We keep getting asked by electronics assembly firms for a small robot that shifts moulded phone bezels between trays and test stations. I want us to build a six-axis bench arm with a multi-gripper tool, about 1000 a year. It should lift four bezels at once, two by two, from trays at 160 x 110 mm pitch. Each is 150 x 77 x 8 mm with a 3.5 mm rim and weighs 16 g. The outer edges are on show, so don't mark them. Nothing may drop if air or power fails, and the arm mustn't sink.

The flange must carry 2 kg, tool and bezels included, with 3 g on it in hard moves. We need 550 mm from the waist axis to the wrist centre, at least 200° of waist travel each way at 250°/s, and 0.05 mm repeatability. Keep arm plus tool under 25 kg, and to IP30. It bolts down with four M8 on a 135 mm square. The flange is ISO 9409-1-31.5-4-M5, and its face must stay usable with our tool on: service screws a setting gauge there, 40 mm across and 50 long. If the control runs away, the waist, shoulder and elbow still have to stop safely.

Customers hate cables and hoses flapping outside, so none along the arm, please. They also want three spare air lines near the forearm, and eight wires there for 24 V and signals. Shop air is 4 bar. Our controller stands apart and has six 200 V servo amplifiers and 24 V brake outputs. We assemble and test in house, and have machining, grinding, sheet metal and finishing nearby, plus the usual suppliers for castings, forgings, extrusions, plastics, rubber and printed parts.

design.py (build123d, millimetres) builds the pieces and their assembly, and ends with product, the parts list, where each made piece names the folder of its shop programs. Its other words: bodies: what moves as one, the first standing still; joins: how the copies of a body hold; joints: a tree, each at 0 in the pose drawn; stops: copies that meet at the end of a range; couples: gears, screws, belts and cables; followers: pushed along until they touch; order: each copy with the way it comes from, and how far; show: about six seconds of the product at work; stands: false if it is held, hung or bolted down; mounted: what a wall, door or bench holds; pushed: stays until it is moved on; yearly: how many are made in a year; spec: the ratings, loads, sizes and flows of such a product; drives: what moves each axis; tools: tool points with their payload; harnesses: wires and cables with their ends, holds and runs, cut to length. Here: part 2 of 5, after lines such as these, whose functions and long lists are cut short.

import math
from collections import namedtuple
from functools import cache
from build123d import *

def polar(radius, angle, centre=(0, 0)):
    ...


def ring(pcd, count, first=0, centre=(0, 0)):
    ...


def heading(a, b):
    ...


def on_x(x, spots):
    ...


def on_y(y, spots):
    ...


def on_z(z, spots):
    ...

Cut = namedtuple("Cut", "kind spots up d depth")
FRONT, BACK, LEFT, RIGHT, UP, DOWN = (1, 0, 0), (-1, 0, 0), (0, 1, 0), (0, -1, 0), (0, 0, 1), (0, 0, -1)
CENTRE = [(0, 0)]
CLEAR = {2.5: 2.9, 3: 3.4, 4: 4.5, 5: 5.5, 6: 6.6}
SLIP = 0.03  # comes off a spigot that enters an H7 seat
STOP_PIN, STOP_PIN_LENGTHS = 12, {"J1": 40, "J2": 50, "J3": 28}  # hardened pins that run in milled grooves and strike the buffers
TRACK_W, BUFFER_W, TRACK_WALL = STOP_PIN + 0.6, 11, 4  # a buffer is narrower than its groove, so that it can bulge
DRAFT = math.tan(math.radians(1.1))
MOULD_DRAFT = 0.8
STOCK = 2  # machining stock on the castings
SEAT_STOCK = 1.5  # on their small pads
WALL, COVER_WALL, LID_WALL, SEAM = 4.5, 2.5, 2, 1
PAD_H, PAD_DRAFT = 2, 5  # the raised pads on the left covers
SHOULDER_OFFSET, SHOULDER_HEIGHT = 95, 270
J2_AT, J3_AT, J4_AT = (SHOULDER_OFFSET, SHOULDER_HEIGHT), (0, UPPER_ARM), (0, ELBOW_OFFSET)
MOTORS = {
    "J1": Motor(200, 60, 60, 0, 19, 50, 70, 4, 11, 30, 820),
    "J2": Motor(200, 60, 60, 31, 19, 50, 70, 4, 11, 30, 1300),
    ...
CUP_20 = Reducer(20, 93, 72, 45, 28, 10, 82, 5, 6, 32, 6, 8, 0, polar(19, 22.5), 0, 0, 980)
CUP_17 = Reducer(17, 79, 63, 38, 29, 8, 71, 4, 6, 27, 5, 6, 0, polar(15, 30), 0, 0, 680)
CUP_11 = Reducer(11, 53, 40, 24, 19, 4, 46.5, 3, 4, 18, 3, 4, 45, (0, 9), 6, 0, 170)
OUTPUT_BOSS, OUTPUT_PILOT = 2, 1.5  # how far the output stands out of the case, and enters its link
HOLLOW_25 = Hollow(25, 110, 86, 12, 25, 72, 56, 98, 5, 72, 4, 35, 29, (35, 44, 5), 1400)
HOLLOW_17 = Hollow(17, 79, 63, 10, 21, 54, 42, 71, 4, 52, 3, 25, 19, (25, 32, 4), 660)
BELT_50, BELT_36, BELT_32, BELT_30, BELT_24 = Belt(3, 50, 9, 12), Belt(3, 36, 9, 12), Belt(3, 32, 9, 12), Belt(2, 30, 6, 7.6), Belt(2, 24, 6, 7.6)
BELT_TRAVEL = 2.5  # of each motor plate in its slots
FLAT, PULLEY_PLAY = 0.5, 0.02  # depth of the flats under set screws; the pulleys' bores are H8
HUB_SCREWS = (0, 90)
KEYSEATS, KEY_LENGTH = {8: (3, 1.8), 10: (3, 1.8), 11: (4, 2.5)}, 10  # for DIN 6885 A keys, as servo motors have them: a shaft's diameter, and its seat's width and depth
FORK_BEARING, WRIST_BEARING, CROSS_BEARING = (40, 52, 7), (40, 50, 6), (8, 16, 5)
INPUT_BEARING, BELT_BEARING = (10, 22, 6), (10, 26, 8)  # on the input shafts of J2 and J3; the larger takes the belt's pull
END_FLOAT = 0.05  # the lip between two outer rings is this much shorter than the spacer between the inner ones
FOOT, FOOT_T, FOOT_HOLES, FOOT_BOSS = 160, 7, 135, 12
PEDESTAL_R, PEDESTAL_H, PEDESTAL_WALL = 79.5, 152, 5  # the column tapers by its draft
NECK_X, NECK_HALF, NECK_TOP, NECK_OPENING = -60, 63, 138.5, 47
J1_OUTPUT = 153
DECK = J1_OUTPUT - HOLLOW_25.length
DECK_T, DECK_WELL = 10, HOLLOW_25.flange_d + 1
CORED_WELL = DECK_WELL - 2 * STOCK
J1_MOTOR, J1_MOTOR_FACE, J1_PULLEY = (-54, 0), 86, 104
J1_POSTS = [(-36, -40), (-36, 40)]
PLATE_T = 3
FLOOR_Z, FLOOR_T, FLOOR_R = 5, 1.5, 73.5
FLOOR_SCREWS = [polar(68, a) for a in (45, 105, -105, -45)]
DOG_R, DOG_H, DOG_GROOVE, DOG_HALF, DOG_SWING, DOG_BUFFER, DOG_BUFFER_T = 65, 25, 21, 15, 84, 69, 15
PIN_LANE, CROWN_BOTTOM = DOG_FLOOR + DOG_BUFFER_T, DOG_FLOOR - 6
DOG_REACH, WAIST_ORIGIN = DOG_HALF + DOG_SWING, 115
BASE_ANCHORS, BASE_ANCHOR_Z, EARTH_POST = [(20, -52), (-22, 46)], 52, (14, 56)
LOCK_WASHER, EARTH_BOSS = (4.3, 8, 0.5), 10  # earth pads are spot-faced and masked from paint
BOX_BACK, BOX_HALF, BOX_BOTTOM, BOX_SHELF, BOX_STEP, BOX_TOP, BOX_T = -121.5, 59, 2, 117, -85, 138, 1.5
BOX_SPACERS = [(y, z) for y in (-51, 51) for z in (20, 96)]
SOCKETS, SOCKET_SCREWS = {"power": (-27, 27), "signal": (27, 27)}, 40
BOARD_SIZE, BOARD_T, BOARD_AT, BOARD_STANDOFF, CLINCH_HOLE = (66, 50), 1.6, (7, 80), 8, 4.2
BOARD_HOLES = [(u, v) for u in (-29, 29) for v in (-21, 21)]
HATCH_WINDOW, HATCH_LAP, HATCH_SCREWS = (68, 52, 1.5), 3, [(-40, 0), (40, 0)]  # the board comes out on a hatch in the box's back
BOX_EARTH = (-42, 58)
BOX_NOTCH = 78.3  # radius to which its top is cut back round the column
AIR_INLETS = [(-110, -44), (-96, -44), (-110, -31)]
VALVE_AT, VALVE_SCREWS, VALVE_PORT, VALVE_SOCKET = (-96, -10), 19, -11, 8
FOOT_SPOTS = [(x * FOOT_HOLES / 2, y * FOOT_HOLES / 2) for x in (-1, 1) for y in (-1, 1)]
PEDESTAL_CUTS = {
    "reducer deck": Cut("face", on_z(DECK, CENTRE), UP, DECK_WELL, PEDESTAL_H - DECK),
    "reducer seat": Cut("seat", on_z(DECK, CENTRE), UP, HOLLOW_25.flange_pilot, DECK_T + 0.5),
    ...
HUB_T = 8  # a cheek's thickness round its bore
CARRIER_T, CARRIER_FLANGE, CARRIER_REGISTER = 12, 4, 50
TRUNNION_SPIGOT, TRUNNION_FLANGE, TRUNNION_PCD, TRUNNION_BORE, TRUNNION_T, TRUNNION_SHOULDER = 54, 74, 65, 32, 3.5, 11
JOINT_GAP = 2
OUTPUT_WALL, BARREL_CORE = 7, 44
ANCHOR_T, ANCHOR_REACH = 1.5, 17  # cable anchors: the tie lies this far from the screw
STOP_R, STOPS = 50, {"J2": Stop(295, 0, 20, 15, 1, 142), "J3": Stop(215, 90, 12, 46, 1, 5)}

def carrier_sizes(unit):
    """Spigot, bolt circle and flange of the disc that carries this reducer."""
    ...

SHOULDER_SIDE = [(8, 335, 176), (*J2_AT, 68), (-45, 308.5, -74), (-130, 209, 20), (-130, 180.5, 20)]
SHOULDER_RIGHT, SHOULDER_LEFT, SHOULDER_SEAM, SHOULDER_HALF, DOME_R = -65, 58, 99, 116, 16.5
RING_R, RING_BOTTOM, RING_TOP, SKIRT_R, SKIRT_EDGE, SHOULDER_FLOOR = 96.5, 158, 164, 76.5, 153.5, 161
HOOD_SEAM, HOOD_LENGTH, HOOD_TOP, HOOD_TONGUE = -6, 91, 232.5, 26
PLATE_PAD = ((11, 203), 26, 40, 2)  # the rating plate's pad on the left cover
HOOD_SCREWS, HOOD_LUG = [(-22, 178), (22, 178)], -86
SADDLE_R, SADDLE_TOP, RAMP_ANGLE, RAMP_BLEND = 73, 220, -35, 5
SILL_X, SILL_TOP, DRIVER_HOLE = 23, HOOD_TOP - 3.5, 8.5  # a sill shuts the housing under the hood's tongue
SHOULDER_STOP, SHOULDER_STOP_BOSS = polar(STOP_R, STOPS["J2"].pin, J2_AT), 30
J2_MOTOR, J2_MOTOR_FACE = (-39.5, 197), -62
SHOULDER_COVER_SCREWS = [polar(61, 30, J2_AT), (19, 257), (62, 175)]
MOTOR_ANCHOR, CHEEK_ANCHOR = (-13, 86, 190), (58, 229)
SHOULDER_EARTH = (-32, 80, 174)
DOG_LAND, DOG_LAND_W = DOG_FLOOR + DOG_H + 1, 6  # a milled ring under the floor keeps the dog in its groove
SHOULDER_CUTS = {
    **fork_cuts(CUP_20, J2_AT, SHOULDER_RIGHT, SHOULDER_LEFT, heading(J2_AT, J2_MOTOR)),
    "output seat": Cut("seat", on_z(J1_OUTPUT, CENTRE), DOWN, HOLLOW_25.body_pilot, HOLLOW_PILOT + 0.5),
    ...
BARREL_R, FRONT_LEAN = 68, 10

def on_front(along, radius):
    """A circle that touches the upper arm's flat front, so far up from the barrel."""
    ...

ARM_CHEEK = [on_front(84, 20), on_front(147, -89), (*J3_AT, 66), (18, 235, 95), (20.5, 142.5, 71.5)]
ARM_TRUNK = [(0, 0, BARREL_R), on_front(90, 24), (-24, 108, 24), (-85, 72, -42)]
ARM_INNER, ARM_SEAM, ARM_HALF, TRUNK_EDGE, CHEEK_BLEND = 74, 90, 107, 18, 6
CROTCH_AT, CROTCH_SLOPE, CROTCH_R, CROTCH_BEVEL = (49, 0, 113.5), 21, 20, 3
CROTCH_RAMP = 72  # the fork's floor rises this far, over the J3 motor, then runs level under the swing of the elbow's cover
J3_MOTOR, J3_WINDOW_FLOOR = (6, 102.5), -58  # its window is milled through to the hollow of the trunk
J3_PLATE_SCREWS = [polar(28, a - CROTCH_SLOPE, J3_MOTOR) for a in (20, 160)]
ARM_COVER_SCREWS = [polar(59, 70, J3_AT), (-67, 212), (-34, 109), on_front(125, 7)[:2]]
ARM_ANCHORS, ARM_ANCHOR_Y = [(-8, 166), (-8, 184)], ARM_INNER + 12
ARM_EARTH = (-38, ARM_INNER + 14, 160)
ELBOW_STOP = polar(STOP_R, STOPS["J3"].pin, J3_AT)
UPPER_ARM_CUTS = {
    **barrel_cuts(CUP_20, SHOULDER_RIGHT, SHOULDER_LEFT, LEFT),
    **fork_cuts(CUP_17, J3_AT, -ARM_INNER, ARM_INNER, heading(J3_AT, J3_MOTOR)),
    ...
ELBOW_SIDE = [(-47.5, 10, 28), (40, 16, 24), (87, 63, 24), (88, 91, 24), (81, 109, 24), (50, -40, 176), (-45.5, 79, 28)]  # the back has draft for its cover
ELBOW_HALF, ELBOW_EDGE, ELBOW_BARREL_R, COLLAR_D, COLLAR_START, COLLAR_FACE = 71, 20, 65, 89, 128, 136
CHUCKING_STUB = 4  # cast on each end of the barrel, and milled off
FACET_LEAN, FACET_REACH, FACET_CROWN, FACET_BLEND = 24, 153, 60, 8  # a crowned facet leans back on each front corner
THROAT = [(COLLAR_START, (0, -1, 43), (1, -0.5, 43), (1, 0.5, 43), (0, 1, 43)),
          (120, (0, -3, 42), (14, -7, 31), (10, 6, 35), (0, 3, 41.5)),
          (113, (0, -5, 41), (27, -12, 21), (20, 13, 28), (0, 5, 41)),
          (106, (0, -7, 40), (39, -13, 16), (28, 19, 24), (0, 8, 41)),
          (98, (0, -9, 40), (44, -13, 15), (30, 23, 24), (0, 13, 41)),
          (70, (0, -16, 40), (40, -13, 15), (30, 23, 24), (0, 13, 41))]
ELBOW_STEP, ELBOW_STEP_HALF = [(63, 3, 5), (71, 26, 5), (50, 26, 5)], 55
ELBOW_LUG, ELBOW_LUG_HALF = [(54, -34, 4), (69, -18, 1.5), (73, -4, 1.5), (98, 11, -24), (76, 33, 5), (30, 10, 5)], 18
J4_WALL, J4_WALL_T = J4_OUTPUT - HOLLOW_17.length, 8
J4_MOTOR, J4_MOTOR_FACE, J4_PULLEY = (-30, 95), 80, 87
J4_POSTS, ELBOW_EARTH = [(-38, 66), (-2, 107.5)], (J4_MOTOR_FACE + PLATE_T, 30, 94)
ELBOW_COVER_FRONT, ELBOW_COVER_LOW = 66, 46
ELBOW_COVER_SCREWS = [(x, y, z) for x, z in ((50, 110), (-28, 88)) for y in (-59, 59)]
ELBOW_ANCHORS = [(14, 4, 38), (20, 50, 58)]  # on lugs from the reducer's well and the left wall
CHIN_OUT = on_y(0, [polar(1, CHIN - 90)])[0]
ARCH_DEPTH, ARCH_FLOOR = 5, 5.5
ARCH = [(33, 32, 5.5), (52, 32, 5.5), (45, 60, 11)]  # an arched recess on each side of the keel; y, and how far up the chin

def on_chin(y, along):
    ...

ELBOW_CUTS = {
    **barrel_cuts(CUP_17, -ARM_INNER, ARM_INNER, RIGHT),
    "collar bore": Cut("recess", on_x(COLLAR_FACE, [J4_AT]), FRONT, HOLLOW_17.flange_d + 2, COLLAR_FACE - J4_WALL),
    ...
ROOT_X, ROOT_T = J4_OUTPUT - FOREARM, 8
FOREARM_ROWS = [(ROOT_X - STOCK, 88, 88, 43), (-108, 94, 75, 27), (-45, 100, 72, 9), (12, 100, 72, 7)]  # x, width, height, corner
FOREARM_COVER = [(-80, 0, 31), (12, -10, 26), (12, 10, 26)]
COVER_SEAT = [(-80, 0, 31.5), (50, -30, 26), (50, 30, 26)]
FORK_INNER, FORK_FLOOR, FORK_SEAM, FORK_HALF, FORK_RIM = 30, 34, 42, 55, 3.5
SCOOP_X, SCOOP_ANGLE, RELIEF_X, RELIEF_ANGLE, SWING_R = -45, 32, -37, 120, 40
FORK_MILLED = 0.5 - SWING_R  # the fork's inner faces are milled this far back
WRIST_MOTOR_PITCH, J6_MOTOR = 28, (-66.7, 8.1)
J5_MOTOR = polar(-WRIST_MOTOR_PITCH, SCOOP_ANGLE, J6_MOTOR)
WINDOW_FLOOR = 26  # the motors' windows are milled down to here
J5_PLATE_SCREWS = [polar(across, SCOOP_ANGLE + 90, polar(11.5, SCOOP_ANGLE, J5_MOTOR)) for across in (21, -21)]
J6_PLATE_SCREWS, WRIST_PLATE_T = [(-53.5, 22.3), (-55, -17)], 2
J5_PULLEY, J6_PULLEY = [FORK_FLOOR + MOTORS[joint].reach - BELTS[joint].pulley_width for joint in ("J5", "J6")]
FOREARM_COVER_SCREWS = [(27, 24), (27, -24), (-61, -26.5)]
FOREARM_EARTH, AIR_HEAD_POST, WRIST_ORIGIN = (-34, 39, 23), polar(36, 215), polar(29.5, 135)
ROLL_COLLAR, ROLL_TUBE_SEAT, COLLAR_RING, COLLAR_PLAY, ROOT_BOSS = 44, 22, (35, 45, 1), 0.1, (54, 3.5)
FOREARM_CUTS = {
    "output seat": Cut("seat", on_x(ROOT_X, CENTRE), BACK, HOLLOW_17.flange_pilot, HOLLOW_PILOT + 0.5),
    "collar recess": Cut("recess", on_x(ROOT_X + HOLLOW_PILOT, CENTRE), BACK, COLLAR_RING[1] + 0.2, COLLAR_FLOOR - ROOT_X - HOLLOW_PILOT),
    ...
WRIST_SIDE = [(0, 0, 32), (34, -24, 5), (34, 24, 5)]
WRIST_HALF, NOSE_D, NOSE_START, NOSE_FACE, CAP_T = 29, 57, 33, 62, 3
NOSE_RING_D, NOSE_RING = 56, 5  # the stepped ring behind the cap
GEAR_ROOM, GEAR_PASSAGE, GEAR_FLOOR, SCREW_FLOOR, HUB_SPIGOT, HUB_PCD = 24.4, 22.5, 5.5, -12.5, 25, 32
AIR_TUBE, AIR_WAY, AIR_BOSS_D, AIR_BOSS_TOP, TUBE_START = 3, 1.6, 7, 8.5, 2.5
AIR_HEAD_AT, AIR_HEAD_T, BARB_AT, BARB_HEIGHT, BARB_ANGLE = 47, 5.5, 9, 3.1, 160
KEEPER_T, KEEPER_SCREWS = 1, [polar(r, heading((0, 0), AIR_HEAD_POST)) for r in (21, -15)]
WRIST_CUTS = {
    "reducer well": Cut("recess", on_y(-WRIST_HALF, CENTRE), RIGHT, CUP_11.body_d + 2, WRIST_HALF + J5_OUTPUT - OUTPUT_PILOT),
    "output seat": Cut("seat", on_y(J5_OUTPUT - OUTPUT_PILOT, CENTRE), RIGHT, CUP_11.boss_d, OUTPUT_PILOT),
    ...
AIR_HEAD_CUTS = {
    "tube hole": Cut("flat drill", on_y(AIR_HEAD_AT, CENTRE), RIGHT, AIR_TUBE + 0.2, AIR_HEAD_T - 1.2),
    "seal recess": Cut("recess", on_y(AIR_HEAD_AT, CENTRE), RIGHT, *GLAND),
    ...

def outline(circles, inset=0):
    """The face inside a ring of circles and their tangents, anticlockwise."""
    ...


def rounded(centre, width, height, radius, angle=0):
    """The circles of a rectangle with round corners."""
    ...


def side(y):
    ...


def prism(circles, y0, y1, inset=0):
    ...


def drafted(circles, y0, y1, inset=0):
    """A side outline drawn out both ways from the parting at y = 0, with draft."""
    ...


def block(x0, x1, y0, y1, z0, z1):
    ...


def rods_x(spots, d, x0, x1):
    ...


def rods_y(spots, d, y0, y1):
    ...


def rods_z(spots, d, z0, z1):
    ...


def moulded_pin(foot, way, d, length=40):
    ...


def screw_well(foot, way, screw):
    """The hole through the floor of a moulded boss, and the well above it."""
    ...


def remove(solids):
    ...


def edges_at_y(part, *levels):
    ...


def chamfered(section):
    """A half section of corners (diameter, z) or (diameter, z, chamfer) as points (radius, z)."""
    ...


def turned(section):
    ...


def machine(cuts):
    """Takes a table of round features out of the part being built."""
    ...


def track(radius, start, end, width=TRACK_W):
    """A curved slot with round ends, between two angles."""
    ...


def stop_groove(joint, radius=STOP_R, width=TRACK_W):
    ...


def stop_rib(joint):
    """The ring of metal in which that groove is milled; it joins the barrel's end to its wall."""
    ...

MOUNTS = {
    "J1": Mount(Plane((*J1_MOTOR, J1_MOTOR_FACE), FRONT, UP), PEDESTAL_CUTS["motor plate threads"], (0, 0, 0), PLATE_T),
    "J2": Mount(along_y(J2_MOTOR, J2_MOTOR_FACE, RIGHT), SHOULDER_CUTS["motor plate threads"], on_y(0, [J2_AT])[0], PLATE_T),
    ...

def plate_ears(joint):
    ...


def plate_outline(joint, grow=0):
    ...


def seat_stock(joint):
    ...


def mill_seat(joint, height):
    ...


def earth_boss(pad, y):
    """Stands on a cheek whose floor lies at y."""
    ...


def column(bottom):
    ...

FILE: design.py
@cache
def pedestal_skin():
    with BuildPart() as part:
        add(column(-STOCK))
        with BuildSketch(Plane.XY.offset(-STOCK)):
            RectangleRounded(FOOT, FOOT, 11)
        extrude(amount=FOOT_T + STOCK, taper=1.5)
        with BuildSketch(Plane.XY.offset(-STOCK)):
            with Locations((-43, 0)):
                Rectangle(46, 2 * NECK_HALF + 3)
        extrude(amount=NECK_TOP + STOCK, taper=1.1)
        with BuildPart():  # the four gussets
            with BuildSketch():
                Rectangle(141, 141)
            extrude(amount=31, taper=1.1)
            add(turned([(0, 0), (202, 0), (156, 31), (0, 31)]), mode=Mode.INTERSECT)
        with Locations(*on_z(0, FOOT_SPOTS)):
            Cone(11, 9.5, FOOT_BOSS + 1.6, align=(Align.CENTER, Align.CENTER, Align.MIN))
        with BuildSketch(Plane.XY.offset(-STOCK)):  # datum pads beside the bolts
            with PolarLocations(FOOT / 2 - 2, 4), GridLocations(0, FOOT_HOLES - 8, 1, 2):
                Rectangle(9, 12)
        extrude(amount=FOOT_BOSS + STOCK - 1, taper=1.5)
    return part.part


@cache
def pedestal_rooms():
    """The hollow under the deck with the rear opening, and the reducer's well."""
    with BuildPart() as part:
        inside = 2 * (PEDESTAL_R - PEDESTAL_WALL)
        add(block(-90, NECK_X, -BOX_HALF - 0.7, BOX_HALF + 0.7, -STOCK, NECK_TOP))
        add(block(-90, NECK_X, -70, 70, FOOT_BOSS + 2, NECK_TOP))
        remove(column(CROWN_BOTTOM))
        add(turned([(0, -STOCK), (inside, -STOCK), (inside - 2 * CROWN_BOTTOM * DRAFT, CROWN_BOTTOM, 3), (0, CROWN_BOTTOM)]))
        add(block(NECK_X, -55.5, -NECK_OPENING, NECK_OPENING, -STOCK, CROWN_BOTTOM - 4))
        remove(turned([(0, DECK - DECK_T), (DECK_WELL + 2, DECK - DECK_T), (DECK_WELL + 14, CROWN_BOTTOM), (0, CROWN_BOTTOM)]))
        add(rods_z(CENTRE, HOLLOW_25.flange_pilot - 2 * STOCK, DECK - DECK_T, DECK + STOCK) + rods_z(CENTRE, CORED_WELL, DECK + STOCK, PEDESTAL_H + STOCK))
        remove(rods_z(J1_POSTS, 14, J1_MOTOR_FACE + PLATE_T - STOCK, DECK))
        remove(rods_z(FLOOR_SCREWS, 12, FLOOR_Z - STOCK, 19))
        remove([Rot(0, 0, heading((0, 0), at)) * block(68, 76, -5, 5, FLOOR_Z + 1, 17) for at in FLOOR_SCREWS])
        remove(rods_z([*BASE_ANCHORS, EARTH_POST], 12, BASE_ANCHOR_Z - STOCK, BASE_ANCHOR_Z + 16))
        remove([block(x - 3, x + 3, y, math.copysign(math.sqrt(75.5 ** 2 - x ** 2), y), BASE_ANCHOR_Z + 2, BASE_ANCHOR_Z + 15) for x, y in (*BASE_ANCHORS, EARTH_POST)])
    return part.part


def dog_groove():
    return Pos(0, 0, PEDESTAL_H) * track(DOG_R, 180 - DOG_REACH - DOG_BUFFER, 180 + DOG_REACH + DOG_BUFFER)


def make_pedestal():
    with BuildPart() as part:
        add(pedestal_skin())
        remove(pedestal_rooms())
        add(block(-100, 100, -100, 100, 0, PEDESTAL_H), mode=Mode.INTERSECT)
        extrude(dog_groove(), amount=DOG_GROOVE, dir=DOWN, mode=Mode.SUBTRACT)
        remove(Pos(0, 0, PIN_LANE) * make_ring(2 * DOG_R - TRACK_W, 2 * DOG_R + TRACK_W, PEDESTAL_H - PIN_LANE))
        machine(PEDESTAL_CUTS)
    return part.part


# ================================================================ shoulder
def saddle(grow=0):
    """The room in which the upper arm's barrel turns, with the ramp in front of it."""
    radius = SADDLE_R + grow
    return prism([(*J2_AT, radius), (*polar(150, RAMP_ANGLE, J2_AT), radius), (SHOULDER_OFFSET, 420, radius)], SHOULDER_RIGHT, SHOULDER_LEFT)


def ramp_blends():
    foot = on_y((SHOULDER_RIGHT + SHOULDER_LEFT) / 2, [polar(SADDLE_R, RAMP_ANGLE - 90, J2_AT)])[0]
    with BuildPart() as part:
        with BuildSketch(Plane(foot, LEFT, on_y(0, [polar(1, RAMP_ANGLE)])[0]).offset(15)):
            Rectangle(SHOULDER_LEFT - SHOULDER_RIGHT + 2, 2 * RAMP_BLEND)
            RectangleRounded(SHOULDER_LEFT - SHOULDER_RIGHT, 4 * RAMP_BLEND, RAMP_BLEND, align=(Align.CENTER, Align.MIN), mode=Mode.SUBTRACT)
        extrude(amount=60)
    return part.part


@cache
def shoulder_skin():
    with BuildPart() as part:
        add(drafted(SHOULDER_SIDE, -SHOULDER_SEAM - STOCK, SHOULDER_SEAM + STOCK))
        add(rods_z(CENTRE, 2 * RING_R, RING_BOTTOM, 190))
        split(bisect_by=Plane.YZ.offset(HOOD_SEAM))
        add(turned([(0, J1_OUTPUT - STOCK), (HOLLOW_25.body_d, J1_OUTPUT - STOCK), (HOLLOW_25.body_d + 10, RING_BOTTOM), (2 * SKIRT_R - 7.2, RING_BOTTOM), (2 * SKIRT_R - 7, SKIRT_EDGE),
                    (2 * SKIRT_R, SKIRT_EDGE), (2 * SKIRT_R, RING_BOTTOM), (2 * RING_R, RING_BOTTOM), (2 * RING_R, RING_TOP), (0, RING_TOP)]))
        add(Pos(0, 0, DOG_LAND - SEAT_STOCK) * make_ring(2 * DOG_R - DOG_LAND_W, 2 * DOG_R + DOG_LAND_W, RING_BOTTOM - DOG_LAND + SEAT_STOCK))
        add([block(HOOD_LUG, HOOD_LUG + 8, y - 5, y + 5, z - 6, z + 5) for y, z in HOOD_SCREWS])
        add([block(HOOD_LUG + 4, HOOD_LUG + 10, y - 5, y + 5, RING_TOP, z - 3) for y, z in HOOD_SCREWS])
        add(rods_z([SHOULDER_EARTH[:2]], EARTH_BOSS, RING_TOP, SHOULDER_EARTH[2] + SEAT_STOCK) + rods_z([MOTOR_ANCHOR[:2]], 11, RING_TOP, MOTOR_ANCHOR[2]))
    return part.part


@cache
def shoulder_rooms():
    with BuildPart() as part:
        add(drafted(SHOULDER_SIDE, -SHOULDER_SEAM - STOCK, SHOULDER_SEAM + STOCK, WALL))
        add(rods_z(CENTRE, 2 * (RING_R - 5), RING_TOP, 195))
        split(bisect_by=Plane.YZ.offset(HOOD_SEAM - 1))
        add(block(-20, 300, -120, 120, RING_TOP, 400), mode=Mode.INTERSECT)
        remove([saddle(5), block(-20, 200, SHOULDER_RIGHT - 5, SHOULDER_RIGHT, 150, 350), block(-20, 200, SHOULDER_LEFT, SHOULDER_LEFT + 5, 150, 350)])
        remove(rods_y([J2_AT], carrier_sizes(CUP_20)[2], SHOULDER_RIGHT, SHOULDER_RIGHT - HUB_T - STOCK))
        remove(rods_y([J2_AT], TRUNNION_FLANGE + 2, SHOULDER_LEFT, SHOULDER_LEFT + HUB_T + STOCK))
        remove(rods_y(SHOULDER_COVER_SCREWS, 9, SHOULDER_RIGHT, -110) + rods_y(SHOULDER_COVER_SCREWS, 9, SHOULDER_LEFT, 110))
        remove(rods_y([CHEEK_ANCHOR], 11, SHOULDER_LEFT, SHOULDER_LEFT + 14))
        remove(rods_z([(DOG_R, 0)], STOP_PIN + 10, RING_TOP, SADDLE_TOP))  # the stop pins' bosses tie the floor to the ramp, and the cheek to its rim
        remove(prism([(*SHOULDER_STOP, 10), (*polar(BARREL_R + 4, STOPS["J2"].pin, J2_AT), 11)], SHOULDER_LEFT, SHOULDER_LEFT + SHOULDER_STOP_BOSS))
        add(prism(rounded((0, 201), 48, 54, 10), SHOULDER_LEFT - 1, SHOULDER_LEFT + 6))  # cable way
        add(block(-20, SHOULDER_OFFSET, SHOULDER_RIGHT, SHOULDER_LEFT, SADDLE_TOP, 400))
        remove([block(SILL_X, 45, SHOULDER_RIGHT, SHOULDER_LEFT + 5, SADDLE_TOP - WALL, SADDLE_TOP), block(SILL_X, SILL_X + WALL, SHOULDER_RIGHT, SHOULDER_LEFT + 5, SADDLE_TOP, SILL_TOP)])
        remove(block(-20, SILL_X, SHOULDER_RIGHT, J2_MOTOR_FACE + 8, RING_TOP, SILL_TOP))  # the motor plate's wall
        add([saddle(), prism(rounded((-5, 198.7), 40, 68.6, 5), SHOULDER_RIGHT - 6, J2_MOTOR_FACE)])
        remove([seat_stock("J2"), ramp_blends()])
        add(rods_y([J2_AT], carrier_sizes(CUP_20)[0] - 2 * STOCK, -90, 0) + rods_y([J2_AT], TRUNNION_SPIGOT - 2 * STOCK, 0, 90))
    return part.part


def make_shoulder():
    with BuildPart() as part:
        add(shoulder_skin())
        remove(shoulder_rooms())
        add(block(-200, 200, -SHOULDER_SEAM, SHOULDER_SEAM, J1_OUTPUT, 400), mode=Mode.INTERSECT)
        remove(Pos(0, 0, DOG_LAND - SEAT_STOCK) * make_ring(2 * DOG_R - TRACK_W, 2 * DOG_R + TRACK_W, SEAT_STOCK))
        mill_seat("J2", STOCK)
        machine(SHOULDER_CUTS)
    return part.part


@cache
def shoulder_dome(inset=0):
    """The shoulder over its covers: the side outline, elliptic behind in plan, with round edges."""
    half = SHOULDER_HALF - inset
    with BuildPart() as part:
        add(prism(SHOULDER_SIDE, -130, 130, SHOULDER_SEAM * DRAFT + inset))
        with BuildSketch(Plane.XY.offset(100)):
            with BuildLine():
                EllipticalCenterArc((HOOD_SEAM, 0), HOOD_LENGTH - inset, half, 90, arc_size=180)
                Polyline((HOOD_SEAM, -half), (200, -half), (200, half), (HOOD_SEAM, half))
            make_face()
        extrude(amount=300, mode=Mode.INTERSECT)
        fillet(part.edges().filter_by(Axis.Y, reverse=True).filter_by(Axis.Z, reverse=True), DOME_R - inset)
    return part.part


def cover_wells(seam, screws, size):
    return [pin for at in on_y(seam, screws) for pin in screw_well(at, LEFT, size)]


def side_cover(outer, inner, seam, screws, size):
    """The moulded shell that lies beyond y = seam, with a boss and a well for each screw."""
    with BuildPart() as room:
        add(inner)
        remove([moulded_pin(at, LEFT, 2 * size + 3.5) for at in on_y(seam - 1, screws)])
    with BuildPart() as part:
        add(outer)
        remove(room.part)
        split(bisect_by=Plane((0, seam, 0), z_dir=LEFT))
        remove(cover_wells(seam, screws, size))
    return part.part


def raised_pad(pad, half, inset=0):
    """It stands on a cover's flat at y = half; inset by the wall, it is the hollow behind it."""
    base = half - inset
    return Solid.make_loft([(side(base + rise) * outline(rounded(*pad), 0.6 * inset + rise * math.tan(math.radians(PAD_DRAFT)))).outer_wire() for rise in (0, PAD_H)], ruled=True)


def with_pad(cover, pad, half):
    with BuildPart() as part:
        add([cover, raised_pad(pad, half)])
        remove(raised_pad(pad, half, COVER_WALL))
    return part.part


def shoulder_cover():
    with BuildPart() as part:
        add(side_cover(shoulder_dome(), shoulder_dome(COVER_WALL), SHOULDER_SEAM, SHOULDER_COVER_SCREWS, 3))
        split(bisect_by=Plane((HOOD_SEAM + 0.1, SHOULDER_HALF, 0), z_dir=(*polar(1, MOULD_DRAFT), 0)))
    return part.part


def make_shoulder_cover_left():
    return with_pad(shoulder_cover(), PLATE_PAD, SHOULDER_HALF)


def mirrored(left):
    with BuildPart() as part:
        mirror(left, about=Plane.XZ)
    return part.part


def make_shoulder_cover_right():
    return mirrored(shoulder_cover())


def hood_notch(grow=0):  # the upper arm's back dips in here
    with BuildPart() as part:
        with BuildSketch(Plane.YZ.offset(-60)):
            with Locations((SHOULDER_RIGHT - 1 - grow, HOOD_TOP - grow)):
                Rectangle(SHOULDER_LEFT - SHOULDER_RIGHT + 2 + 2 * grow, 60, align=Align.MIN)
        extrude(amount=60, taper=MOULD_DRAFT)
    return part.part


def hood_dome(inset=0):
    """Behind, a skirt comes down flush with the shoulder's ring."""
    return shoulder_dome(inset) + rods_z(CENTRE, 2 * (RING_R - inset), RING_TOP - 1, RING_TOP + DOME_R)


def hood_wells():
    return [pin for at in on_x(HOOD_LUG, HOOD_SCREWS) for pin in screw_well(at, BACK, 4)]


def hood_underside():
    """The room under the hood's lower edge, which clears the shoulder's ring."""
    return Pos(0, 0, RING_TOP + 1.6) * Rot(0, -MOULD_DRAFT, 0) * turned([(0, -15), (2 * RING_R + 2, -15), (2 * RING_R + 2, 0), (2 * RING_R - 14, 3), (2 * RING_R - 14, 6), (0, 6)])


def make_shoulder_hood():
    with BuildPart() as room:
        add(hood_dome(COVER_WALL))
        remove([hood_notch(COVER_WALL), *[moulded_pin(at, BACK, 11) for at in on_x(HOOD_LUG, HOOD_SCREWS)]])
    with BuildPart() as part:
        add(hood_dome())
        remove([room.part, hood_notch()])
        split(bisect_by=Plane.YZ.offset(HOOD_SEAM - SEAM), keep=Keep.BOTTOM)
        with BuildSketch(Plane.YZ.offset(HOOD_SEAM - SEAM)):
            with Locations((SHOULDER_RIGHT + 1, HOOD_TOP - 1.7)):
                Rectangle(SHOULDER_LEFT - SHOULDER_RIGHT - 2, COVER_WALL - 0.1, align=Align.MIN)
        extrude(amount=HOOD_TONGUE - HOOD_SEAM, taper=0.6)
        remove(hood_underside())
        remove(hood_wells())
    return part.part


# ================================================================ upper arm
J3_WINDOW = rounded(J3_MOTOR, 41, 42, 4.5, -CROTCH_SLOPE)  # with room for the belt's travel


def fork_gap(grow=0):
    front, ridge = [polar(along, -CROTCH_SLOPE, CROTCH_AT[::2]) for along in (100, -CROTCH_RAMP)]
    with BuildPart() as part:
        with BuildLine(Plane.XZ):
            FilletPolyline(front, ridge, (-150, ridge[1]), radius=CROTCH_R)
        with BuildSketch(Plane(on_y(0, [front])[0], LEFT, on_y(0, [polar(1, -CROTCH_SLOPE)])[0])):
            add(outline(rounded((0, 150), 2 * ARM_INNER, 300, CROTCH_R), -grow))
        sweep()
    return part.part


def crotch_bevel():
    """Takes the edge off where the fork's floor meets the flat front."""
    front, floor = Axis((*on_front(0, 0)[:2], 0), (*polar(1, 90 + FRONT_LEAN), 0)), Axis((*CROTCH_AT[::2], 0), (*polar(1, -CROTCH_SLOPE), 0))
    edge = front.intersect(floor)
    a, b = edge - front.direction * CROTCH_BEVEL, edge - floor.direction * CROTCH_BEVEL
    half = ARM_INNER - CROTCH_R - 0.5
    return Solid.extrude(side(-half) * Face(Wire.make_polygon([a * 2 - b, edge * 5 - (a + b) * 2, b * 2 - a])), (0, 2 * half, 0))


def arm_trunk(inset=0):
    left = SHOULDER_LEFT - JOINT_GAP - inset
    with BuildPart() as part:
        add(drafted(ARM_TRUNK, SHOULDER_RIGHT + JOINT_GAP + inset, left, inset))
        fillet(edges_at_y(part, left), TRUNK_EDGE - inset)
    return part.part


def cheek_blend():
    """The hollow that leads the right cheek's underside into the trunk."""
    y = SHOULDER_RIGHT + JOINT_GAP
    with BuildPart() as room:
        add(block(-150, 150, y, y - 2 * CHEEK_BLEND, -100, 400))
        remove(prism(ARM_CHEEK, y, y - 2 * CHEEK_BLEND, ARM_SEAM * DRAFT))
        fillet(edges_at_y(room, y), CHEEK_BLEND)
    return prism(ARM_TRUNK, y + 2, y - CHEEK_BLEND, 2) - room.part


@cache
def upper_arm_skin():
    with BuildPart() as part:
        add(drafted(ARM_CHEEK, -ARM_SEAM - STOCK, ARM_SEAM + STOCK))
        add(arm_trunk())
        add(cheek_blend())
        extrude(stop_groove("J2", width=TRACK_W - 2 * STOCK), amount=STOPS["J2"].groove - STOCK, dir=RIGHT, taper=2, mode=Mode.SUBTRACT)
    return part.part


def barrel_ends(unit, right, left):
    """The reducer's cup and the bearing's boss that stand into a barrel, and the rooms in them."""
    output = right + unit.flange + unit.body
    metal = rods_y(CENTRE, unit.flange_d + 4 + 2 * WALL, right, output + OUTPUT_WALL - 0.5) + rods_y(CENTRE, BARREL_CORE - 1, output, output + OUTPUT_WALL + STOCK)
    metal += rods_y(CENTRE, FORK_BEARING[1] + 11, left - JOINT_GAP - 12, left)
    rooms = rods_y(CENTRE, unit.flange_d + 4, right - 3, output - OUTPUT_PILOT - STOCK) + rods_y(CENTRE, BARREL_CORE, left - 20, left + 3)
    return metal, rooms


@cache
def upper_arm_rooms():
    metal, rooms = barrel_ends(CUP_20, SHOULDER_RIGHT, SHOULDER_LEFT)
    floor = ARM_INNER + 4
    with BuildPart() as part:
        add(drafted(ARM_CHEEK, -ARM_SEAM - STOCK, ARM_SEAM + STOCK, 4))
        add(arm_trunk(4))
        remove(fork_gap(4))
        remove(block(-60, 60, -ARM_INNER - 2, -ARM_INNER - HUB_T, 60, 138))  # the motor plate's floor
        remove([*metal, stop_rib("J2")])
        remove(rods_y([J3_AT], carrier_sizes(CUP_17)[2], -floor, -ARM_INNER - HUB_T - STOCK))
        remove(rods_y([J3_AT], TRUNNION_FLANGE + 2, floor, ARM_INNER + HUB_T + STOCK))
        remove(rods_y(ARM_COVER_SCREWS, 9, -ARM_INNER, -100) + rods_y(ARM_COVER_SCREWS, 9, ARM_INNER, 100))
        remove(rods_y(J3_PLATE_SCREWS, 10, -68, -floor) + rods_y(ARM_ANCHORS, 11, floor, ARM_ANCHOR_Y))
        remove([seat_stock("J3"), *earth_boss(ARM_EARTH, ARM_INNER), *rods_y([ELBOW_STOP], STOP_PIN + 10, floor, 100)])
        add(prism(J3_WINDOW, -85, -72, SEAT_STOCK))
        add(rooms + rods_y([J3_AT], carrier_sizes(CUP_17)[0] - 2 * STOCK, -88, 0) + rods_y([J3_AT], TRUNNION_SPIGOT - 2 * STOCK, 0, 88))
        add([fork_gap(), crotch_bevel()])
    return part.part


def make_upper_arm():
    with BuildPart() as part:
        add(upper_arm_skin())
        remove(upper_arm_rooms())
        add(block(-200, 200, -ARM_SEAM, ARM_SEAM, -100, 400), mode=Mode.INTERSECT)
        mill_seat("J3", ARM_SEAM - ARM_INNER)
        remove(prism(J3_WINDOW, -ARM_SEAM, J3_WINDOW_FLOOR))
        extrude(stop_groove("J2"), amount=STOPS["J2"].groove, dir=RIGHT, mode=Mode.SUBTRACT)
        machine(UPPER_ARM_CUTS)
    return part.part


# ================================================================ elbow
@cache
def elbow_block(inset=0):
    half = ELBOW_HALF - inset
    with BuildPart() as part:
        add(drafted(ELBOW_SIDE, -half, half, inset))
        fillet(edges_at_y(part, -half, half), ELBOW_EDGE - inset)
        with BuildSketch(Plane.XY.rotated((0, -FACET_LEAN, 0))):
            RectangleRounded(2 * (FACET_REACH - inset), 2 * half + 4, FACET_CROWN - inset)
        extrude(amount=200, both=True, mode=Mode.INTERSECT)
        fillet(part.edges(Select.NEW), FACET_BLEND - inset)
    return part.part


def elbow_throat():
    rings = [Plane((x, *J4_AT), LEFT, FRONT) * outline([*half, *[(-y, z, r) for y, z, r in half[2:0:-1]]]) for x, *half in THROAT]
    with BuildPart() as part:
        loft(rings[:-1])
        loft(rings[-2:])
    return part.part

def arch_floors(grow=0):
    chin = Plane(on_chin(0, 0), LEFT, CHIN_OUT)
    return [chin * outline([(out * y, along, r) for y, along, r in ARCH[::out]], -grow) for out in (-1, 1)]


def elbow_opening(seam=0):
    """The top and back of the elbow, between the flats of its sides. Its upright edges lean, for the cover's mould."""
    front, low, flap = ELBOW_COVER_FRONT - seam, ELBOW_COVER_LOW + seam, 46 - seam
    (x, z, radius), *others = ELBOW_SIDE
    with BuildPart() as part:
        with BuildSketch(Plane.XZ):
            Polygon((-100, low), (front - 6, low), (front + 1, 160), (-100, 160), align=None)
        extrude(amount=90, both=True)
        remove(prism([(x - 2.5, z, radius), *others], -95, 95, ELBOW_EDGE - seam))
        with BuildSketch(Plane.YZ.offset(-100)):
            Polygon((1 - flap, 12 + seam), (flap - 1, 12 + seam), (flap + 1, low), (-flap - 1, low), align=None)
        extrude(amount=34)
    return part.part


@cache
def elbow_skin():
    half = ARM_INNER - JOINT_GAP + CHUCKING_STUB
    end = 2 * (ELBOW_BARREL_R - half * DRAFT) + 1
    with BuildPart() as part:
        add(elbow_block())
        add(Rot(90, 0, 0) * turned([(0, -half), (end, -half), (2 * ELBOW_BARREL_R + 1, 0), (end, half), (0, half)]))
        add(elbow_throat())
        add(rods_x([J4_AT], COLLAR_D, COLLAR_START, COLLAR_FACE + STOCK))
        add(drafted(ELBOW_STEP, -ELBOW_STEP_HALF, ELBOW_STEP_HALF))
        add(drafted(ELBOW_LUG, -ELBOW_LUG_HALF, ELBOW_LUG_HALF))
    return part.part


@cache
def elbow_rooms():
    metal, rooms = barrel_ends(CUP_17, -ARM_INNER, ARM_INNER)
    half = ARM_INNER - JOINT_GAP - WALL
    with BuildPart() as part:
        add(elbow_block(4))
        add(rods_y(CENTRE, 2 * (ELBOW_BARREL_R - WALL), -half, half))
        add(rods_x([J4_AT], COLLAR_D - 6, 60, J4_WALL - J4_WALL_T))
        add(elbow_opening())
        remove(metal)
        remove([Pos(Vector(CHIN_OUT) * -ARCH_FLOOR) * Solid.extrude(floor, Vector(CHIN_OUT) * 40) for floor in arch_floors(4)])
        remove(rods_x([*J4_POSTS, ELBOW_EARTH[1:]], EARTH_BOSS, J4_MOTOR_FACE + PLATE_T - SEAT_STOCK, J4_WALL))
        remove(stop_rib("J3"))
        remove([block(x - 4, x + 4, y - math.copysign(4, y), math.copysign(69, y), z - 11.5, z) for x, y, z in ELBOW_COVER_SCREWS])
        remove([block(x - 6, x + 6, wall, y - math.copysign(6, wall), z - 8, z) for (x, y, z), wall in zip(ELBOW_ANCHORS, (-35, 69))])
        add(rooms + rods_x([J4_AT], HOLLOW_17.flange_d - 2, J4_WALL + STOCK, COLLAR_FACE + STOCK))
    return part.part


def make_elbow():
    with BuildPart() as part:
        add(elbow_skin())
        remove(elbow_rooms())
        add(block(-100, COLLAR_FACE, JOINT_GAP - ARM_INNER, ARM_INNER - JOINT_GAP, -100, 200), mode=Mode.INTERSECT)
        extrude(stop_groove("J3"), amount=STOPS["J3"].groove, dir=RIGHT, mode=Mode.SUBTRACT)
        extrude(arch_floors(), amount=40, dir=CHIN_OUT, mode=Mode.SUBTRACT)
        machine(ELBOW_CUTS)
    return part.part


def elbow_cover_wells():
    return [pin for at in ELBOW_COVER_SCREWS for pin in screw_well(at, UP, 3)]


def make_elbow_cover():
    with BuildPart() as posts:
        add([moulded_pin(at, UP, 9.2) for at in ELBOW_COVER_SCREWS])
        add(elbow_block(1), mode=Mode.INTERSECT)
    with BuildPart() as part:
        add(elbow_block())
        remove(elbow_block(COVER_WALL))
        add(elbow_opening(SEAM), mode=Mode.INTERSECT)
        add(posts.part)
        remove(elbow_cover_wells())
    return part.part


# ================================================================ forearm
def forearm_loft(inset=0):
    return Solid.make_loft([(Plane.YZ.offset(x) * outline(rounded((0, 0), w, h, r), inset)).outer_wire() for x, w, h, r in FOREARM_ROWS], ruled=True)


def wrist_gap(grow=0):
    """The fork: the wrist's swing, the long scoop below it, and the relief above it."""
    solids = [prism([(0, 0, SWING_R + grow), (60, 0, 50)], -FORK_INNER - grow, FORK_INNER + grow)]
    for x, angle, corner in ((SCOOP_X, SCOOP_ANGLE, 28), (RELIEF_X, RELIEF_ANGLE, 4)):
        plane = Plane((x, 0, 0), LEFT, on_y(0, [polar(1, angle)])[0]).offset(-120)
        solids.append(Solid.extrude(plane * outline(rounded((0, -60), 2 * FORK_INNER, 120, corner), -grow), plane.z_dir * 240))
    return solids


def motor_windows():
    """Both wrist motors pass each cheek, with room for their belts' travel and a notch for the sockets on their tops."""
    notches = [rounded(polar(14, SCOOP_ANGLE + 90, at), 15, 12, 3.5, SCOOP_ANGLE) for at in (J5_MOTOR, J6_MOTOR)]
    return [rounded(polar(WRIST_MOTOR_PITCH / 2, SCOOP_ANGLE, J5_MOTOR), WRIST_MOTOR_PITCH + 29.5, 29, 4, SCOOP_ANGLE), *notches]


def fork_stock():
    """What is cast on the fork's inner faces, and milled off."""
    return [block(FORK_MILLED, 60, out * (FORK_INNER - SEAT_STOCK), out * FORK_INNER, -60, 60) for out in (-1, 1)]


@cache
def forearm_skin():
    with BuildPart() as part:
        add(forearm_loft())
        add(prism(FOREARM_COVER, -FORK_SEAM - STOCK, FORK_SEAM + STOCK, 0.1))
        remove([prism(COVER_SEAT, out * (FORK_SEAM + STOCK), out * 60) for out in (-1, 1)])
    return part.part


def cheek_pocket(floor, seam):
    with BuildPart() as part:
        add(prism(FOREARM_COVER, floor, seam, FORK_RIM))
        remove(rods_y(FOREARM_COVER_SCREWS, 7.5, floor, seam))
    return part.part


@cache
def forearm_rooms():
    with BuildPart() as part:
        add(forearm_loft(4))
        add(block(ROOT_X + ROOT_T, -44, -60, 60, -60, 60), mode=Mode.INTERSECT)
        remove([block(-115, 0, out * 28, out * 60, -60, 60) for out in (-1, 1)])
        remove(wrist_gap(3.5) + rods_y(J6_PLATE_SCREWS, 7, 23, 30) + rods_y(J5_PLATE_SCREWS, 7, -23, -30))
        remove(rods_x(CENTRE, ROOT_BOSS[0], ROOT_X, ROOT_X + ROOT_T + ROOT_BOSS[1]))
        add([cheek_pocket(out * FORK_FLOOR, out * 50) for out in (-1, 1)])
        remove(rods_y(CENTRE, WRIST_BEARING[1] + 8, FORK_INNER, FORK_INNER + WRIST_BEARING[2]))
        remove([seat_stock("J5"), seat_stock("J6"), *rods_y(CENTRE, CUP_11.flange_d + 1, -FORK_FLOOR, -FORK_FLOOR - SEAT_STOCK)])
        remove(earth_boss(FOREARM_EARTH, FORK_FLOOR) + rods_y([AIR_HEAD_POST], 9, FORK_FLOOR, 50))
        add(prism(motor_windows()[0], -36, 36, SEAT_STOCK))
        add(prism([(-78, 21, 5), (-97, 11, 5), (-92, 1, 5), (-73, 12, 5)], 20, 36))  # hose way
        add(wrist_gap())
        remove(fork_stock())
        add(rods_y(CENTRE, CUP_11.body_d - 2 * STOCK, -40, 0) + rods_y(CENTRE, WRIST_BEARING[1] - 2 * STOCK, 0, 40))
    return part.part


def make_forearm():
    with BuildPart() as part:
        add(forearm_skin())
        remove(forearm_rooms())
        split(bisect_by=Plane.YZ.offset(ROOT_X))
        remove([prism(COVER_SEAT, out * FORK_SEAM, out * 60) for out in (-1, 1)])
        mill_seat("J5", FORK_SEAM - FORK_INNER)
        mill_seat("J6", FORK_SEAM - FORK_INNER)
        remove([prism(window, out * WINDOW_FLOOR, out * FORK_SEAM) for window in motor_windows() for out in (-1, 1)])
        remove(block(FORK_MILLED, 60, -FORK_INNER, FORK_INNER, -60, 60))
        machine(FOREARM_CUTS)
    return part.part


def forearm_lid(inset=0):
    with BuildPart() as part:
        with BuildSketch(side(FORK_SEAM)):
            add(outline(FOREARM_COVER, inset))
        extrude(amount=FORK_SEAM - FORK_HALF - 5, taper=MOULD_DRAFT)
        with BuildSketch(Plane.XY.offset(-50)):  # the crown, seen from above: it rises gently and falls off at the tip
            add(outline([(-130, 20, 5), (60, 20, 5), (60, 37.5, 5), (18, FORK_HALF - 30, 30), (-38, FORK_HALF - 180, 180), (-130, 45.5, 5)], inset))
        extrude(amount=100, mode=Mode.INTERSECT)
        fillet([e for e in part.edges() if min((e @ t).Y for t in (0, 1)) > FORK_SEAM + 1], 4 - inset)
    return part.part


def make_forearm_cover_left():
    return side_cover(forearm_lid(), forearm_lid(LID_WALL), FORK_SEAM, FOREARM_COVER_SCREWS, 2.5)


def make_forearm_cover_right():
    return mirrored(make_forearm_cover_left())


# ================================================================ wrist
def make_wrist_housing():
    with BuildPart() as part:
        add(prism(WRIST_SIDE, -WRIST_HALF, WRIST_HALF))
        add(Rot(0, 90, 0) * turned([(0, -40), (NOSE_D + 40, -40), (NOSE_D + 40, NOSE_START - 20), (NOSE_D, NOSE_START), (0, NOSE_START)]), mode=Mode.INTERSECT)
        add(rods_x(CENTRE, NOSE_D, NOSE_START, NOSE_FACE - NOSE_RING) + rods_x(CENTRE, NOSE_RING_D, NOSE_START, NOSE_FACE))
        remove(rods_y(CENTRE, GEAR_ROOM, GEAR_FLOOR, WRIST_HALF) + rods_x(CENTRE, GEAR_PASSAGE, GEAR_FLOOR, AIR_BOSS_TOP))
        add(rods_y(CENTRE, AIR_BOSS_D, GEAR_FLOOR, AIR_BOSS_TOP) + rods_x(CENTRE, AIR_BOSS_D, GEAR_FLOOR, AIR_BOSS_TOP))
        machine(WRIST_CUTS)
    return part.part


AIR_HEAD = [(*AIR_HEAD_POST, 4.5), (*KEEPER_SCREWS[1], 4.5), (*polar(3.5, BARB_ANGLE - 90, polar(BARB_AT - 1, BARB_ANGLE)), 1), (*polar(8, BARB_ANGLE + 90, polar(BARB_AT + 3.5, BARB_ANGLE)), -3.5)]
AIR_HEAD_FOOT = AIR_HEAD_POST[0] + 4


def make_air_head():
    """Screwed to the forearm, it reaches over the J6 pulley, seals on the cross tube's end and takes the hose's pull."""
    with BuildPart() as part:
        add(prism(AIR_HEAD, FORK_SEAM, AIR_HEAD_AT + AIR_HEAD_T))
        remove(block(AIR_HEAD_FOOT, 20, FORK_SEAM, AIR_HEAD_AT, -40, 20))
        machine(AIR_HEAD_CUTS)
    return part.part


def make_seal_keeper():
    with BuildPart() as part:
        with BuildSketch():
            add(outline([(*spot, 4) for spot in KEEPER_SCREWS]))
            Circle(CLEAR[AIR_TUBE] / 2, mode=Mode.SUBTRACT)
            with Locations(*KEEPER_SCREWS):
                Circle(CLEAR[2.5] / 2, mode=Mode.SUBTRACT)
        extrude(amount=KEEPER_T)
    return part.part


# ================================================================ sheet metal
BEND_R = BOX_T
BOX_RELIEF = 0.2  # the corners are trimmed close to the bends, and keep out the 2.5 mm probe of IP30 (IEC 60529)
VALVE_SPOTS = {name: (VALVE_AT[0], VALVE_AT[1] + y) for name, y in (("port", VALVE_PORT), ("socket", VALVE_SOCKET), ("right", -VALVE_SCREWS), ("left", VALVE_SCREWS))}
HATCH_SPOTS = [(BOARD_AT[0] + u, BOARD_AT[1] + v) for u, v in HATCH_SCREWS]
SOCKET_SPOTS = [spot for at in SOCKETS.values() for spot in ring(SOCKET_SCREWS, 4, 45, at)]
BOX_BACK_HOLES = [(BOX_SPACERS, CLEAR[4]), (SOCKET_SPOTS, CLEAR[3]), (HATCH_SPOTS, CLINCH_HOLE), ([BOX_EARTH], 4), (list(SOCKETS.values()), 28.4)]
BOX_SHELF_HOLES = [(AIR_INLETS, 8.3), ([VALVE_SPOTS["port"], VALVE_SPOTS["socket"]], 9), ([VALVE_SPOTS["left"], VALVE_SPOTS["right"]], CLEAR[3])]
BOX_CORNER = BOX_BACK + BEND_R + BOX_T, BOX_SHELF - BEND_R - BOX_T  # where the bends begin
BOX_SIDE = [(BOX_CORNER[0], BOX_BOTTOM), (NECK_X, BOX_BOTTOM), (NECK_X, BOX_TOP - 3), (NECK_X - 3, BOX_TOP - 3), (NECK_X - 3, BOX_TOP), (BOX_STEP, BOX_TOP), (BOX_STEP, BOX_SHELF),
            (BOX_CORNER[0] + BOX_RELIEF, BOX_SHELF), (BOX_CORNER[0] + BOX_RELIEF, BOX_CORNER[1] - BOX_RELIEF), (BOX_CORNER[0], BOX_CORNER[1] - BOX_RELIEF)]
BOX_LID_HALF, BOX_NECK_HALF = BOX_HALF - BOX_T - 0.2, BOX_HALF - BEND_R - BOX_T - BOX_RELIEF


def make_rear_box():
    outside = BEND_R + BOX_T
    plan = rounded((BOX_BACK + 50, 0), 100, 2 * BOX_HALF, outside)
    steps = [(BOX_CORNER[0], 0, outside), (0, 0, outside), (0, BOX_TOP - outside, outside), (BOX_STEP + outside, BOX_TOP - outside, outside),
             (BOX_STEP - BEND_R, BOX_SHELF + BEND_R, -BEND_R), (*BOX_CORNER, outside)]
    with BuildPart() as part:
        extrude(Plane.XY.offset(BOX_BOTTOM) * (outline(plan) - outline(plan, BOX_T)), amount=BOX_CORNER[1] - BOX_RELIEF - BOX_BOTTOM, dir=UP)
        with BuildPart():
            extrude(side(-BOX_LID_HALF) * (outline(steps) - outline(steps, BOX_T)), amount=2 * BOX_LID_HALF, dir=LEFT)
            split(bisect_by=Plane.XY.offset(BOX_CORNER[1] - BOX_RELIEF))
            remove([block(BOX_BACK, BOX_CORNER[0] + BOX_RELIEF, out * BOX_NECK_HALF, out * BOX_HALF, 0, BOX_TOP) for out in (-1, 1)])
        with BuildSketch(side(BOX_HALF), side(BOX_T - BOX_HALF)):
            Polygon(*BOX_SIDE, align=None)
        extrude(amount=BOX_T)
        split(bisect_by=Plane.YZ.offset(NECK_X), keep=Keep.BOTTOM)
        remove(rods_z(CENTRE, 2 * BOX_NOTCH, BOX_TOP - BOX_T, BOX_TOP))
        remove([rod for spots, d in BOX_BACK_HOLES for rod in rods_x(spots, d, BOX_BACK, BOX_BACK + BOX_T)])
        remove([rod for spots, d in BOX_SHELF_HOLES for rod in rods_z(spots, d, BOX_SHELF - BOX_T, BOX_SHELF)])
        extrude(Plane.YZ.offset(BOX_BACK) * outline(rounded(BOARD_AT, *HATCH_WINDOW)), amount=BOX_T, dir=FRONT, mode=Mode.SUBTRACT)
    return part.part


def make_battery_hatch():
    width, height, corner = HATCH_WINDOW
    with BuildPart() as part:
        with BuildSketch():
            RectangleRounded(width + 2 * HATCH_LAP, height + 2 * HATCH_LAP, corner + HATCH_LAP)
            SlotCenterToCenter(math.dist(*HATCH_SCREWS), 11)
            with Locations(*HATCH_SCREWS):
                Circle(CLEAR[3] / 2, mode=Mode.SUBTRACT)
            with Locations(*BOARD_HOLES):
                Circle(CLINCH_HOLE / 2, mode=Mode.SUBTRACT)
        extrude(amount=BOX_T)
    return part.part


def make_bottom_plate():
    with BuildPart() as part:
        with BuildSketch():
            Circle(FLOOR_R)
            with Locations((-60.5, 0)):
                Rectangle(8, 2 * NECK_OPENING - 2)
            with Locations((-91, 0)):
                RectangleRounded(56, 2 * (BOX_HALF - BOX_T - 0.5), 3)
            with Locations(*FLOOR_SCREWS):
                Circle(CLEAR[4] / 2, mode=Mode.SUBTRACT)
        extrude(amount=FLOOR_T)
    return part.part


def make_cable_anchor():
    with BuildPart() as part:
        with BuildSketch():
            Circle(5.5)
            with Locations((ANCHOR_REACH / 2 + 3, 0)):
                Rectangle(ANCHOR_REACH + 6, 6)
            with Locations((ANCHOR_REACH + 6, 0)):
                RectangleRounded(4, 10, 1.5)
            Circle(CLEAR[4] / 2, mode=Mode.SUBTRACT)
        extrude(amount=ANCHOR_T)
    return part.part


def make_motor_plate(joint):
    """Its slots lie along the belt and set the tension."""
    motor, mount = MOTORS[joint], MOUNTS[joint]
    belt, screw = heading((0, 0), belt_span(joint)), mount.threads.d
    with BuildPart() as part:
        with BuildSketch():
            add(plate_outline(joint))
            Circle(motor.pilot / 2 + 0.15, mode=Mode.SUBTRACT)
            with PolarLocations(motor.pcd / 2, 4, 45):
                Circle(CLEAR[motor.screw] / 2, mode=Mode.SUBTRACT)
            with Locations(*plate_ears(joint)):
                SlotOverall(CLEAR[screw] + BELT_TRAVEL, CLEAR[screw], rotation=belt, mode=Mode.SUBTRACT)
        extrude(amount=mount.thickness)
    return part.part


# ================================================================ turned pieces
# A section runs from the bore at the low end, up the outside, and back down the bore.
def turned_piece(section, cuts=None):
    with BuildPart() as part:
        with BuildSketch(Plane.XZ):
            Polygon(*chamfered(section), align=None)
        revolve(axis=Axis.Z)
        machine(cuts or {})
    return part.part


# A lip between the two outer rings locates each belt-driven shaft both ways; its collar, two spacers and the pulley stack the inner rings.
INPUT_BEARINGS, CARRIER_LIP, CARRIER_BOSS = (-2, 6), 20, 36
CARRIER_END = INPUT_BEARINGS[1] + BELT_BEARING[2]


def carrier_section(unit):
    spigot, _, flange = carrier_sizes(unit)
    small, large, collar, (inner, outer) = INPUT_BEARING[1], BELT_BEARING[1], CARRIER_T - CARRIER_FLANGE, INPUT_BEARINGS
    lip = inner + INPUT_BEARING[2]
    return [(small, inner, 0.5), (CARRIER_REGISTER - SLIP, inner, 0.5), (CARRIER_REGISTER - SLIP, 0), (spigot - SLIP, 0, 0.5), (spigot - SLIP, collar), (flange, collar, 0.3),
            (flange, CARRIER_T, 0.5), (CARRIER_BOSS, CARRIER_T), (CARRIER_BOSS, CARRIER_END, 0.5), (large, CARRIER_END, 0.5), (large, outer - END_FLOAT),
            (CARRIER_LIP, outer - END_FLOAT), (CARRIER_LIP, lip), (small, lip)]


def carrier_cuts(unit):
    return {
        "flange holes": Cut("drill", on_z(CARRIER_T, ring(carrier_sizes(unit)[1], 6, 30)), UP, CLEAR[4], CARRIER_FLANGE + 0.5),
        "case threads": Cut("tap through", on_z(CARRIER_T, ring(unit.case_pcd, unit.case_count)), UP, unit.case_screw, CARRIER_T),
    }


def make_reducer_carrier(unit):
    return turned_piece(carrier_section(unit), carrier_cuts(unit))


JOURNAL, JOURNAL_END = FORK_BEARING[0] + 0.01, -TRUNNION_SHOULDER - FORK_BEARING[2] - 1
TRUNNION = [(TRUNNION_BORE, JOURNAL_END, 2), (JOURNAL, JOURNAL_END, 0.8), (JOURNAL, -TRUNNION_SHOULDER), (43, -TRUNNION_SHOULDER), (43, -HUB_T),
            (TRUNNION_SPIGOT - SLIP, -HUB_T, 0.5), (TRUNNION_SPIGOT - SLIP, 0), (TRUNNION_FLANGE, 0, 0.3), (TRUNNION_FLANGE, TRUNNION_T, 1), (TRUNNION_BORE, TRUNNION_T, 6)]
TRUNNION_CUTS = {"flange holes": Cut("drill", on_z(TRUNNION_T, ring(TRUNNION_PCD, 4, 45)), UP, CLEAR[4], TRUNNION_T + 0.5)}


def make_trunnion():
    return turned_piece(TRUNNION, TRUNNION_CUTS)


# The driven pulley stands in the plane of the motor's. The cam slides on over a flat, and an end screw draws it against the collar.
PULLEY_SEAT = SHOULDER_RIGHT - J2_MOTOR_FACE + MOTORS["J2"].reach - BELT_32.pulley_width
CAM_BORE, CAM_SEAT, CAM_WASHER = 8, (-16, -4), (4.3, 12, 1)
INPUT_START = CAM_SEAT[0] + 0.5
INPUT_CUTS = {"end thread": Cut("tap", on_z(INPUT_START, CENTRE), DOWN, 4, 8)}
INPUT_END = PULLEY_SEAT + BELT_32.pulley_width
INPUT_SHAFT = [(0, INPUT_START), (CAM_BORE - 0.02, INPUT_START, 0.5), (CAM_BORE - 0.02, CAM_SEAT[1]), (12.5, CAM_SEAT[1], 0.3), (12.5, INPUT_BEARINGS[0], 0.3),
               (INPUT_BEARING[0] + 0.01, INPUT_BEARINGS[0]), (INPUT_BEARING[0] + 0.01, CARRIER_END - 0.5), (INPUT_BEARING[0] - 0.02, CARRIER_END + 0.5),
               (INPUT_BEARING[0] - 0.02, INPUT_END, 0.5), (0, INPUT_END)]
SPACER_PLAY = 0.05
INPUT_SPACER = (INPUT_BEARING[0] + SPACER_PLAY, 13, PULLEY_SEAT - CARRIER_END)
INPUT_SLEEVE = (*INPUT_SPACER[:2], INPUT_BEARINGS[1] - INPUT_BEARINGS[0] - INPUT_BEARING[2])
INPUT_FLATS = [(CAM_BORE, CAM_SEAT[0] - 1, CAM_SEAT[1] - 1), (INPUT_BEARING[0], PULLEY_SEAT + 2, INPUT_END - 2)]  # diameter, from, to
INPUT_KEY = (INPUT_BEARING[0], PULLEY_SEAT + BELT_32.pulley_width / 2)  # diameter, middle


def keyseat(d, middle):
    """The floor of the keyseat in a shaft of that diameter."""
    return Plane((0, d / 2 - KEYSEATS[d][1], middle), UP, LEFT)


def make_key(width):
    with BuildPart() as part:
        with BuildSketch():
            SlotOverall(KEY_LENGTH, width)
        extrude(amount=width)
    return part.part


def with_flats(section, flats, cuts=None, key=None):
    """A shaft with flats for both set screws of its hubs, or for the first and a keyseat."""
    with BuildPart() as part:
        add(turned_piece(section, cuts))
        remove([Rot(0, 0, angle) * block(d / 2 - FLAT, d, -d, d, start, end) for d, start, end in flats for angle in (HUB_SCREWS[:1] if key else HUB_SCREWS)])
        if key:
            remove(keyseat(*key) * make_key(KEYSEATS[key[0]][0]))
    return part.part


def make_input_shaft():
    return with_flats(INPUT_SHAFT, INPUT_FLATS, INPUT_CUTS, INPUT_KEY)


HUB_START, HUB_END = WRIST_HALF - 6, FORK_INNER + WRIST_BEARING[2]
HUB_BORE, CROSS_BEARINGS = CROSS_BEARING[1], (HUB_START, HUB_END - CROSS_BEARING[2])
CROSS_COLLAR, HUB_LIP = 10, 14
CROSS_SPACER = (CROSS_BEARING[0] + SPACER_PLAY, CROSS_COLLAR, J6_PULLEY - HUB_END)
CROSS_SLEEVE = (*CROSS_SPACER[:2], CROSS_BEARINGS[1] - HUB_START - CROSS_BEARING[2])
WRIST_HUB = [(HUB_BORE, HUB_START, 0.3), (HUB_SPIGOT - SLIP, HUB_START, 0.5), (HUB_SPIGOT - SLIP, WRIST_HALF), (42.5, WRIST_HALF), (42.5, FORK_INNER),
             (WRIST_BEARING[0] + 0.01, FORK_INNER), (WRIST_BEARING[0] + 0.01, HUB_END, 0.3), (HUB_BORE, HUB_END, 0.3), (HUB_BORE, CROSS_BEARINGS[1] - END_FLOAT),
             (HUB_LIP, CROSS_BEARINGS[1] - END_FLOAT), (HUB_LIP, HUB_START + CROSS_BEARING[2]), (HUB_BORE, HUB_START + CROSS_BEARING[2])]
WRIST_HUB_CUTS = {"screws": Cut("sink", on_z(HUB_END, ring(HUB_PCD, 4, 45)), UP, 3, HUB_END - WRIST_HALF)}


def make_wrist_hub():
    return turned_piece(WRIST_HUB, WRIST_HUB_CUTS)
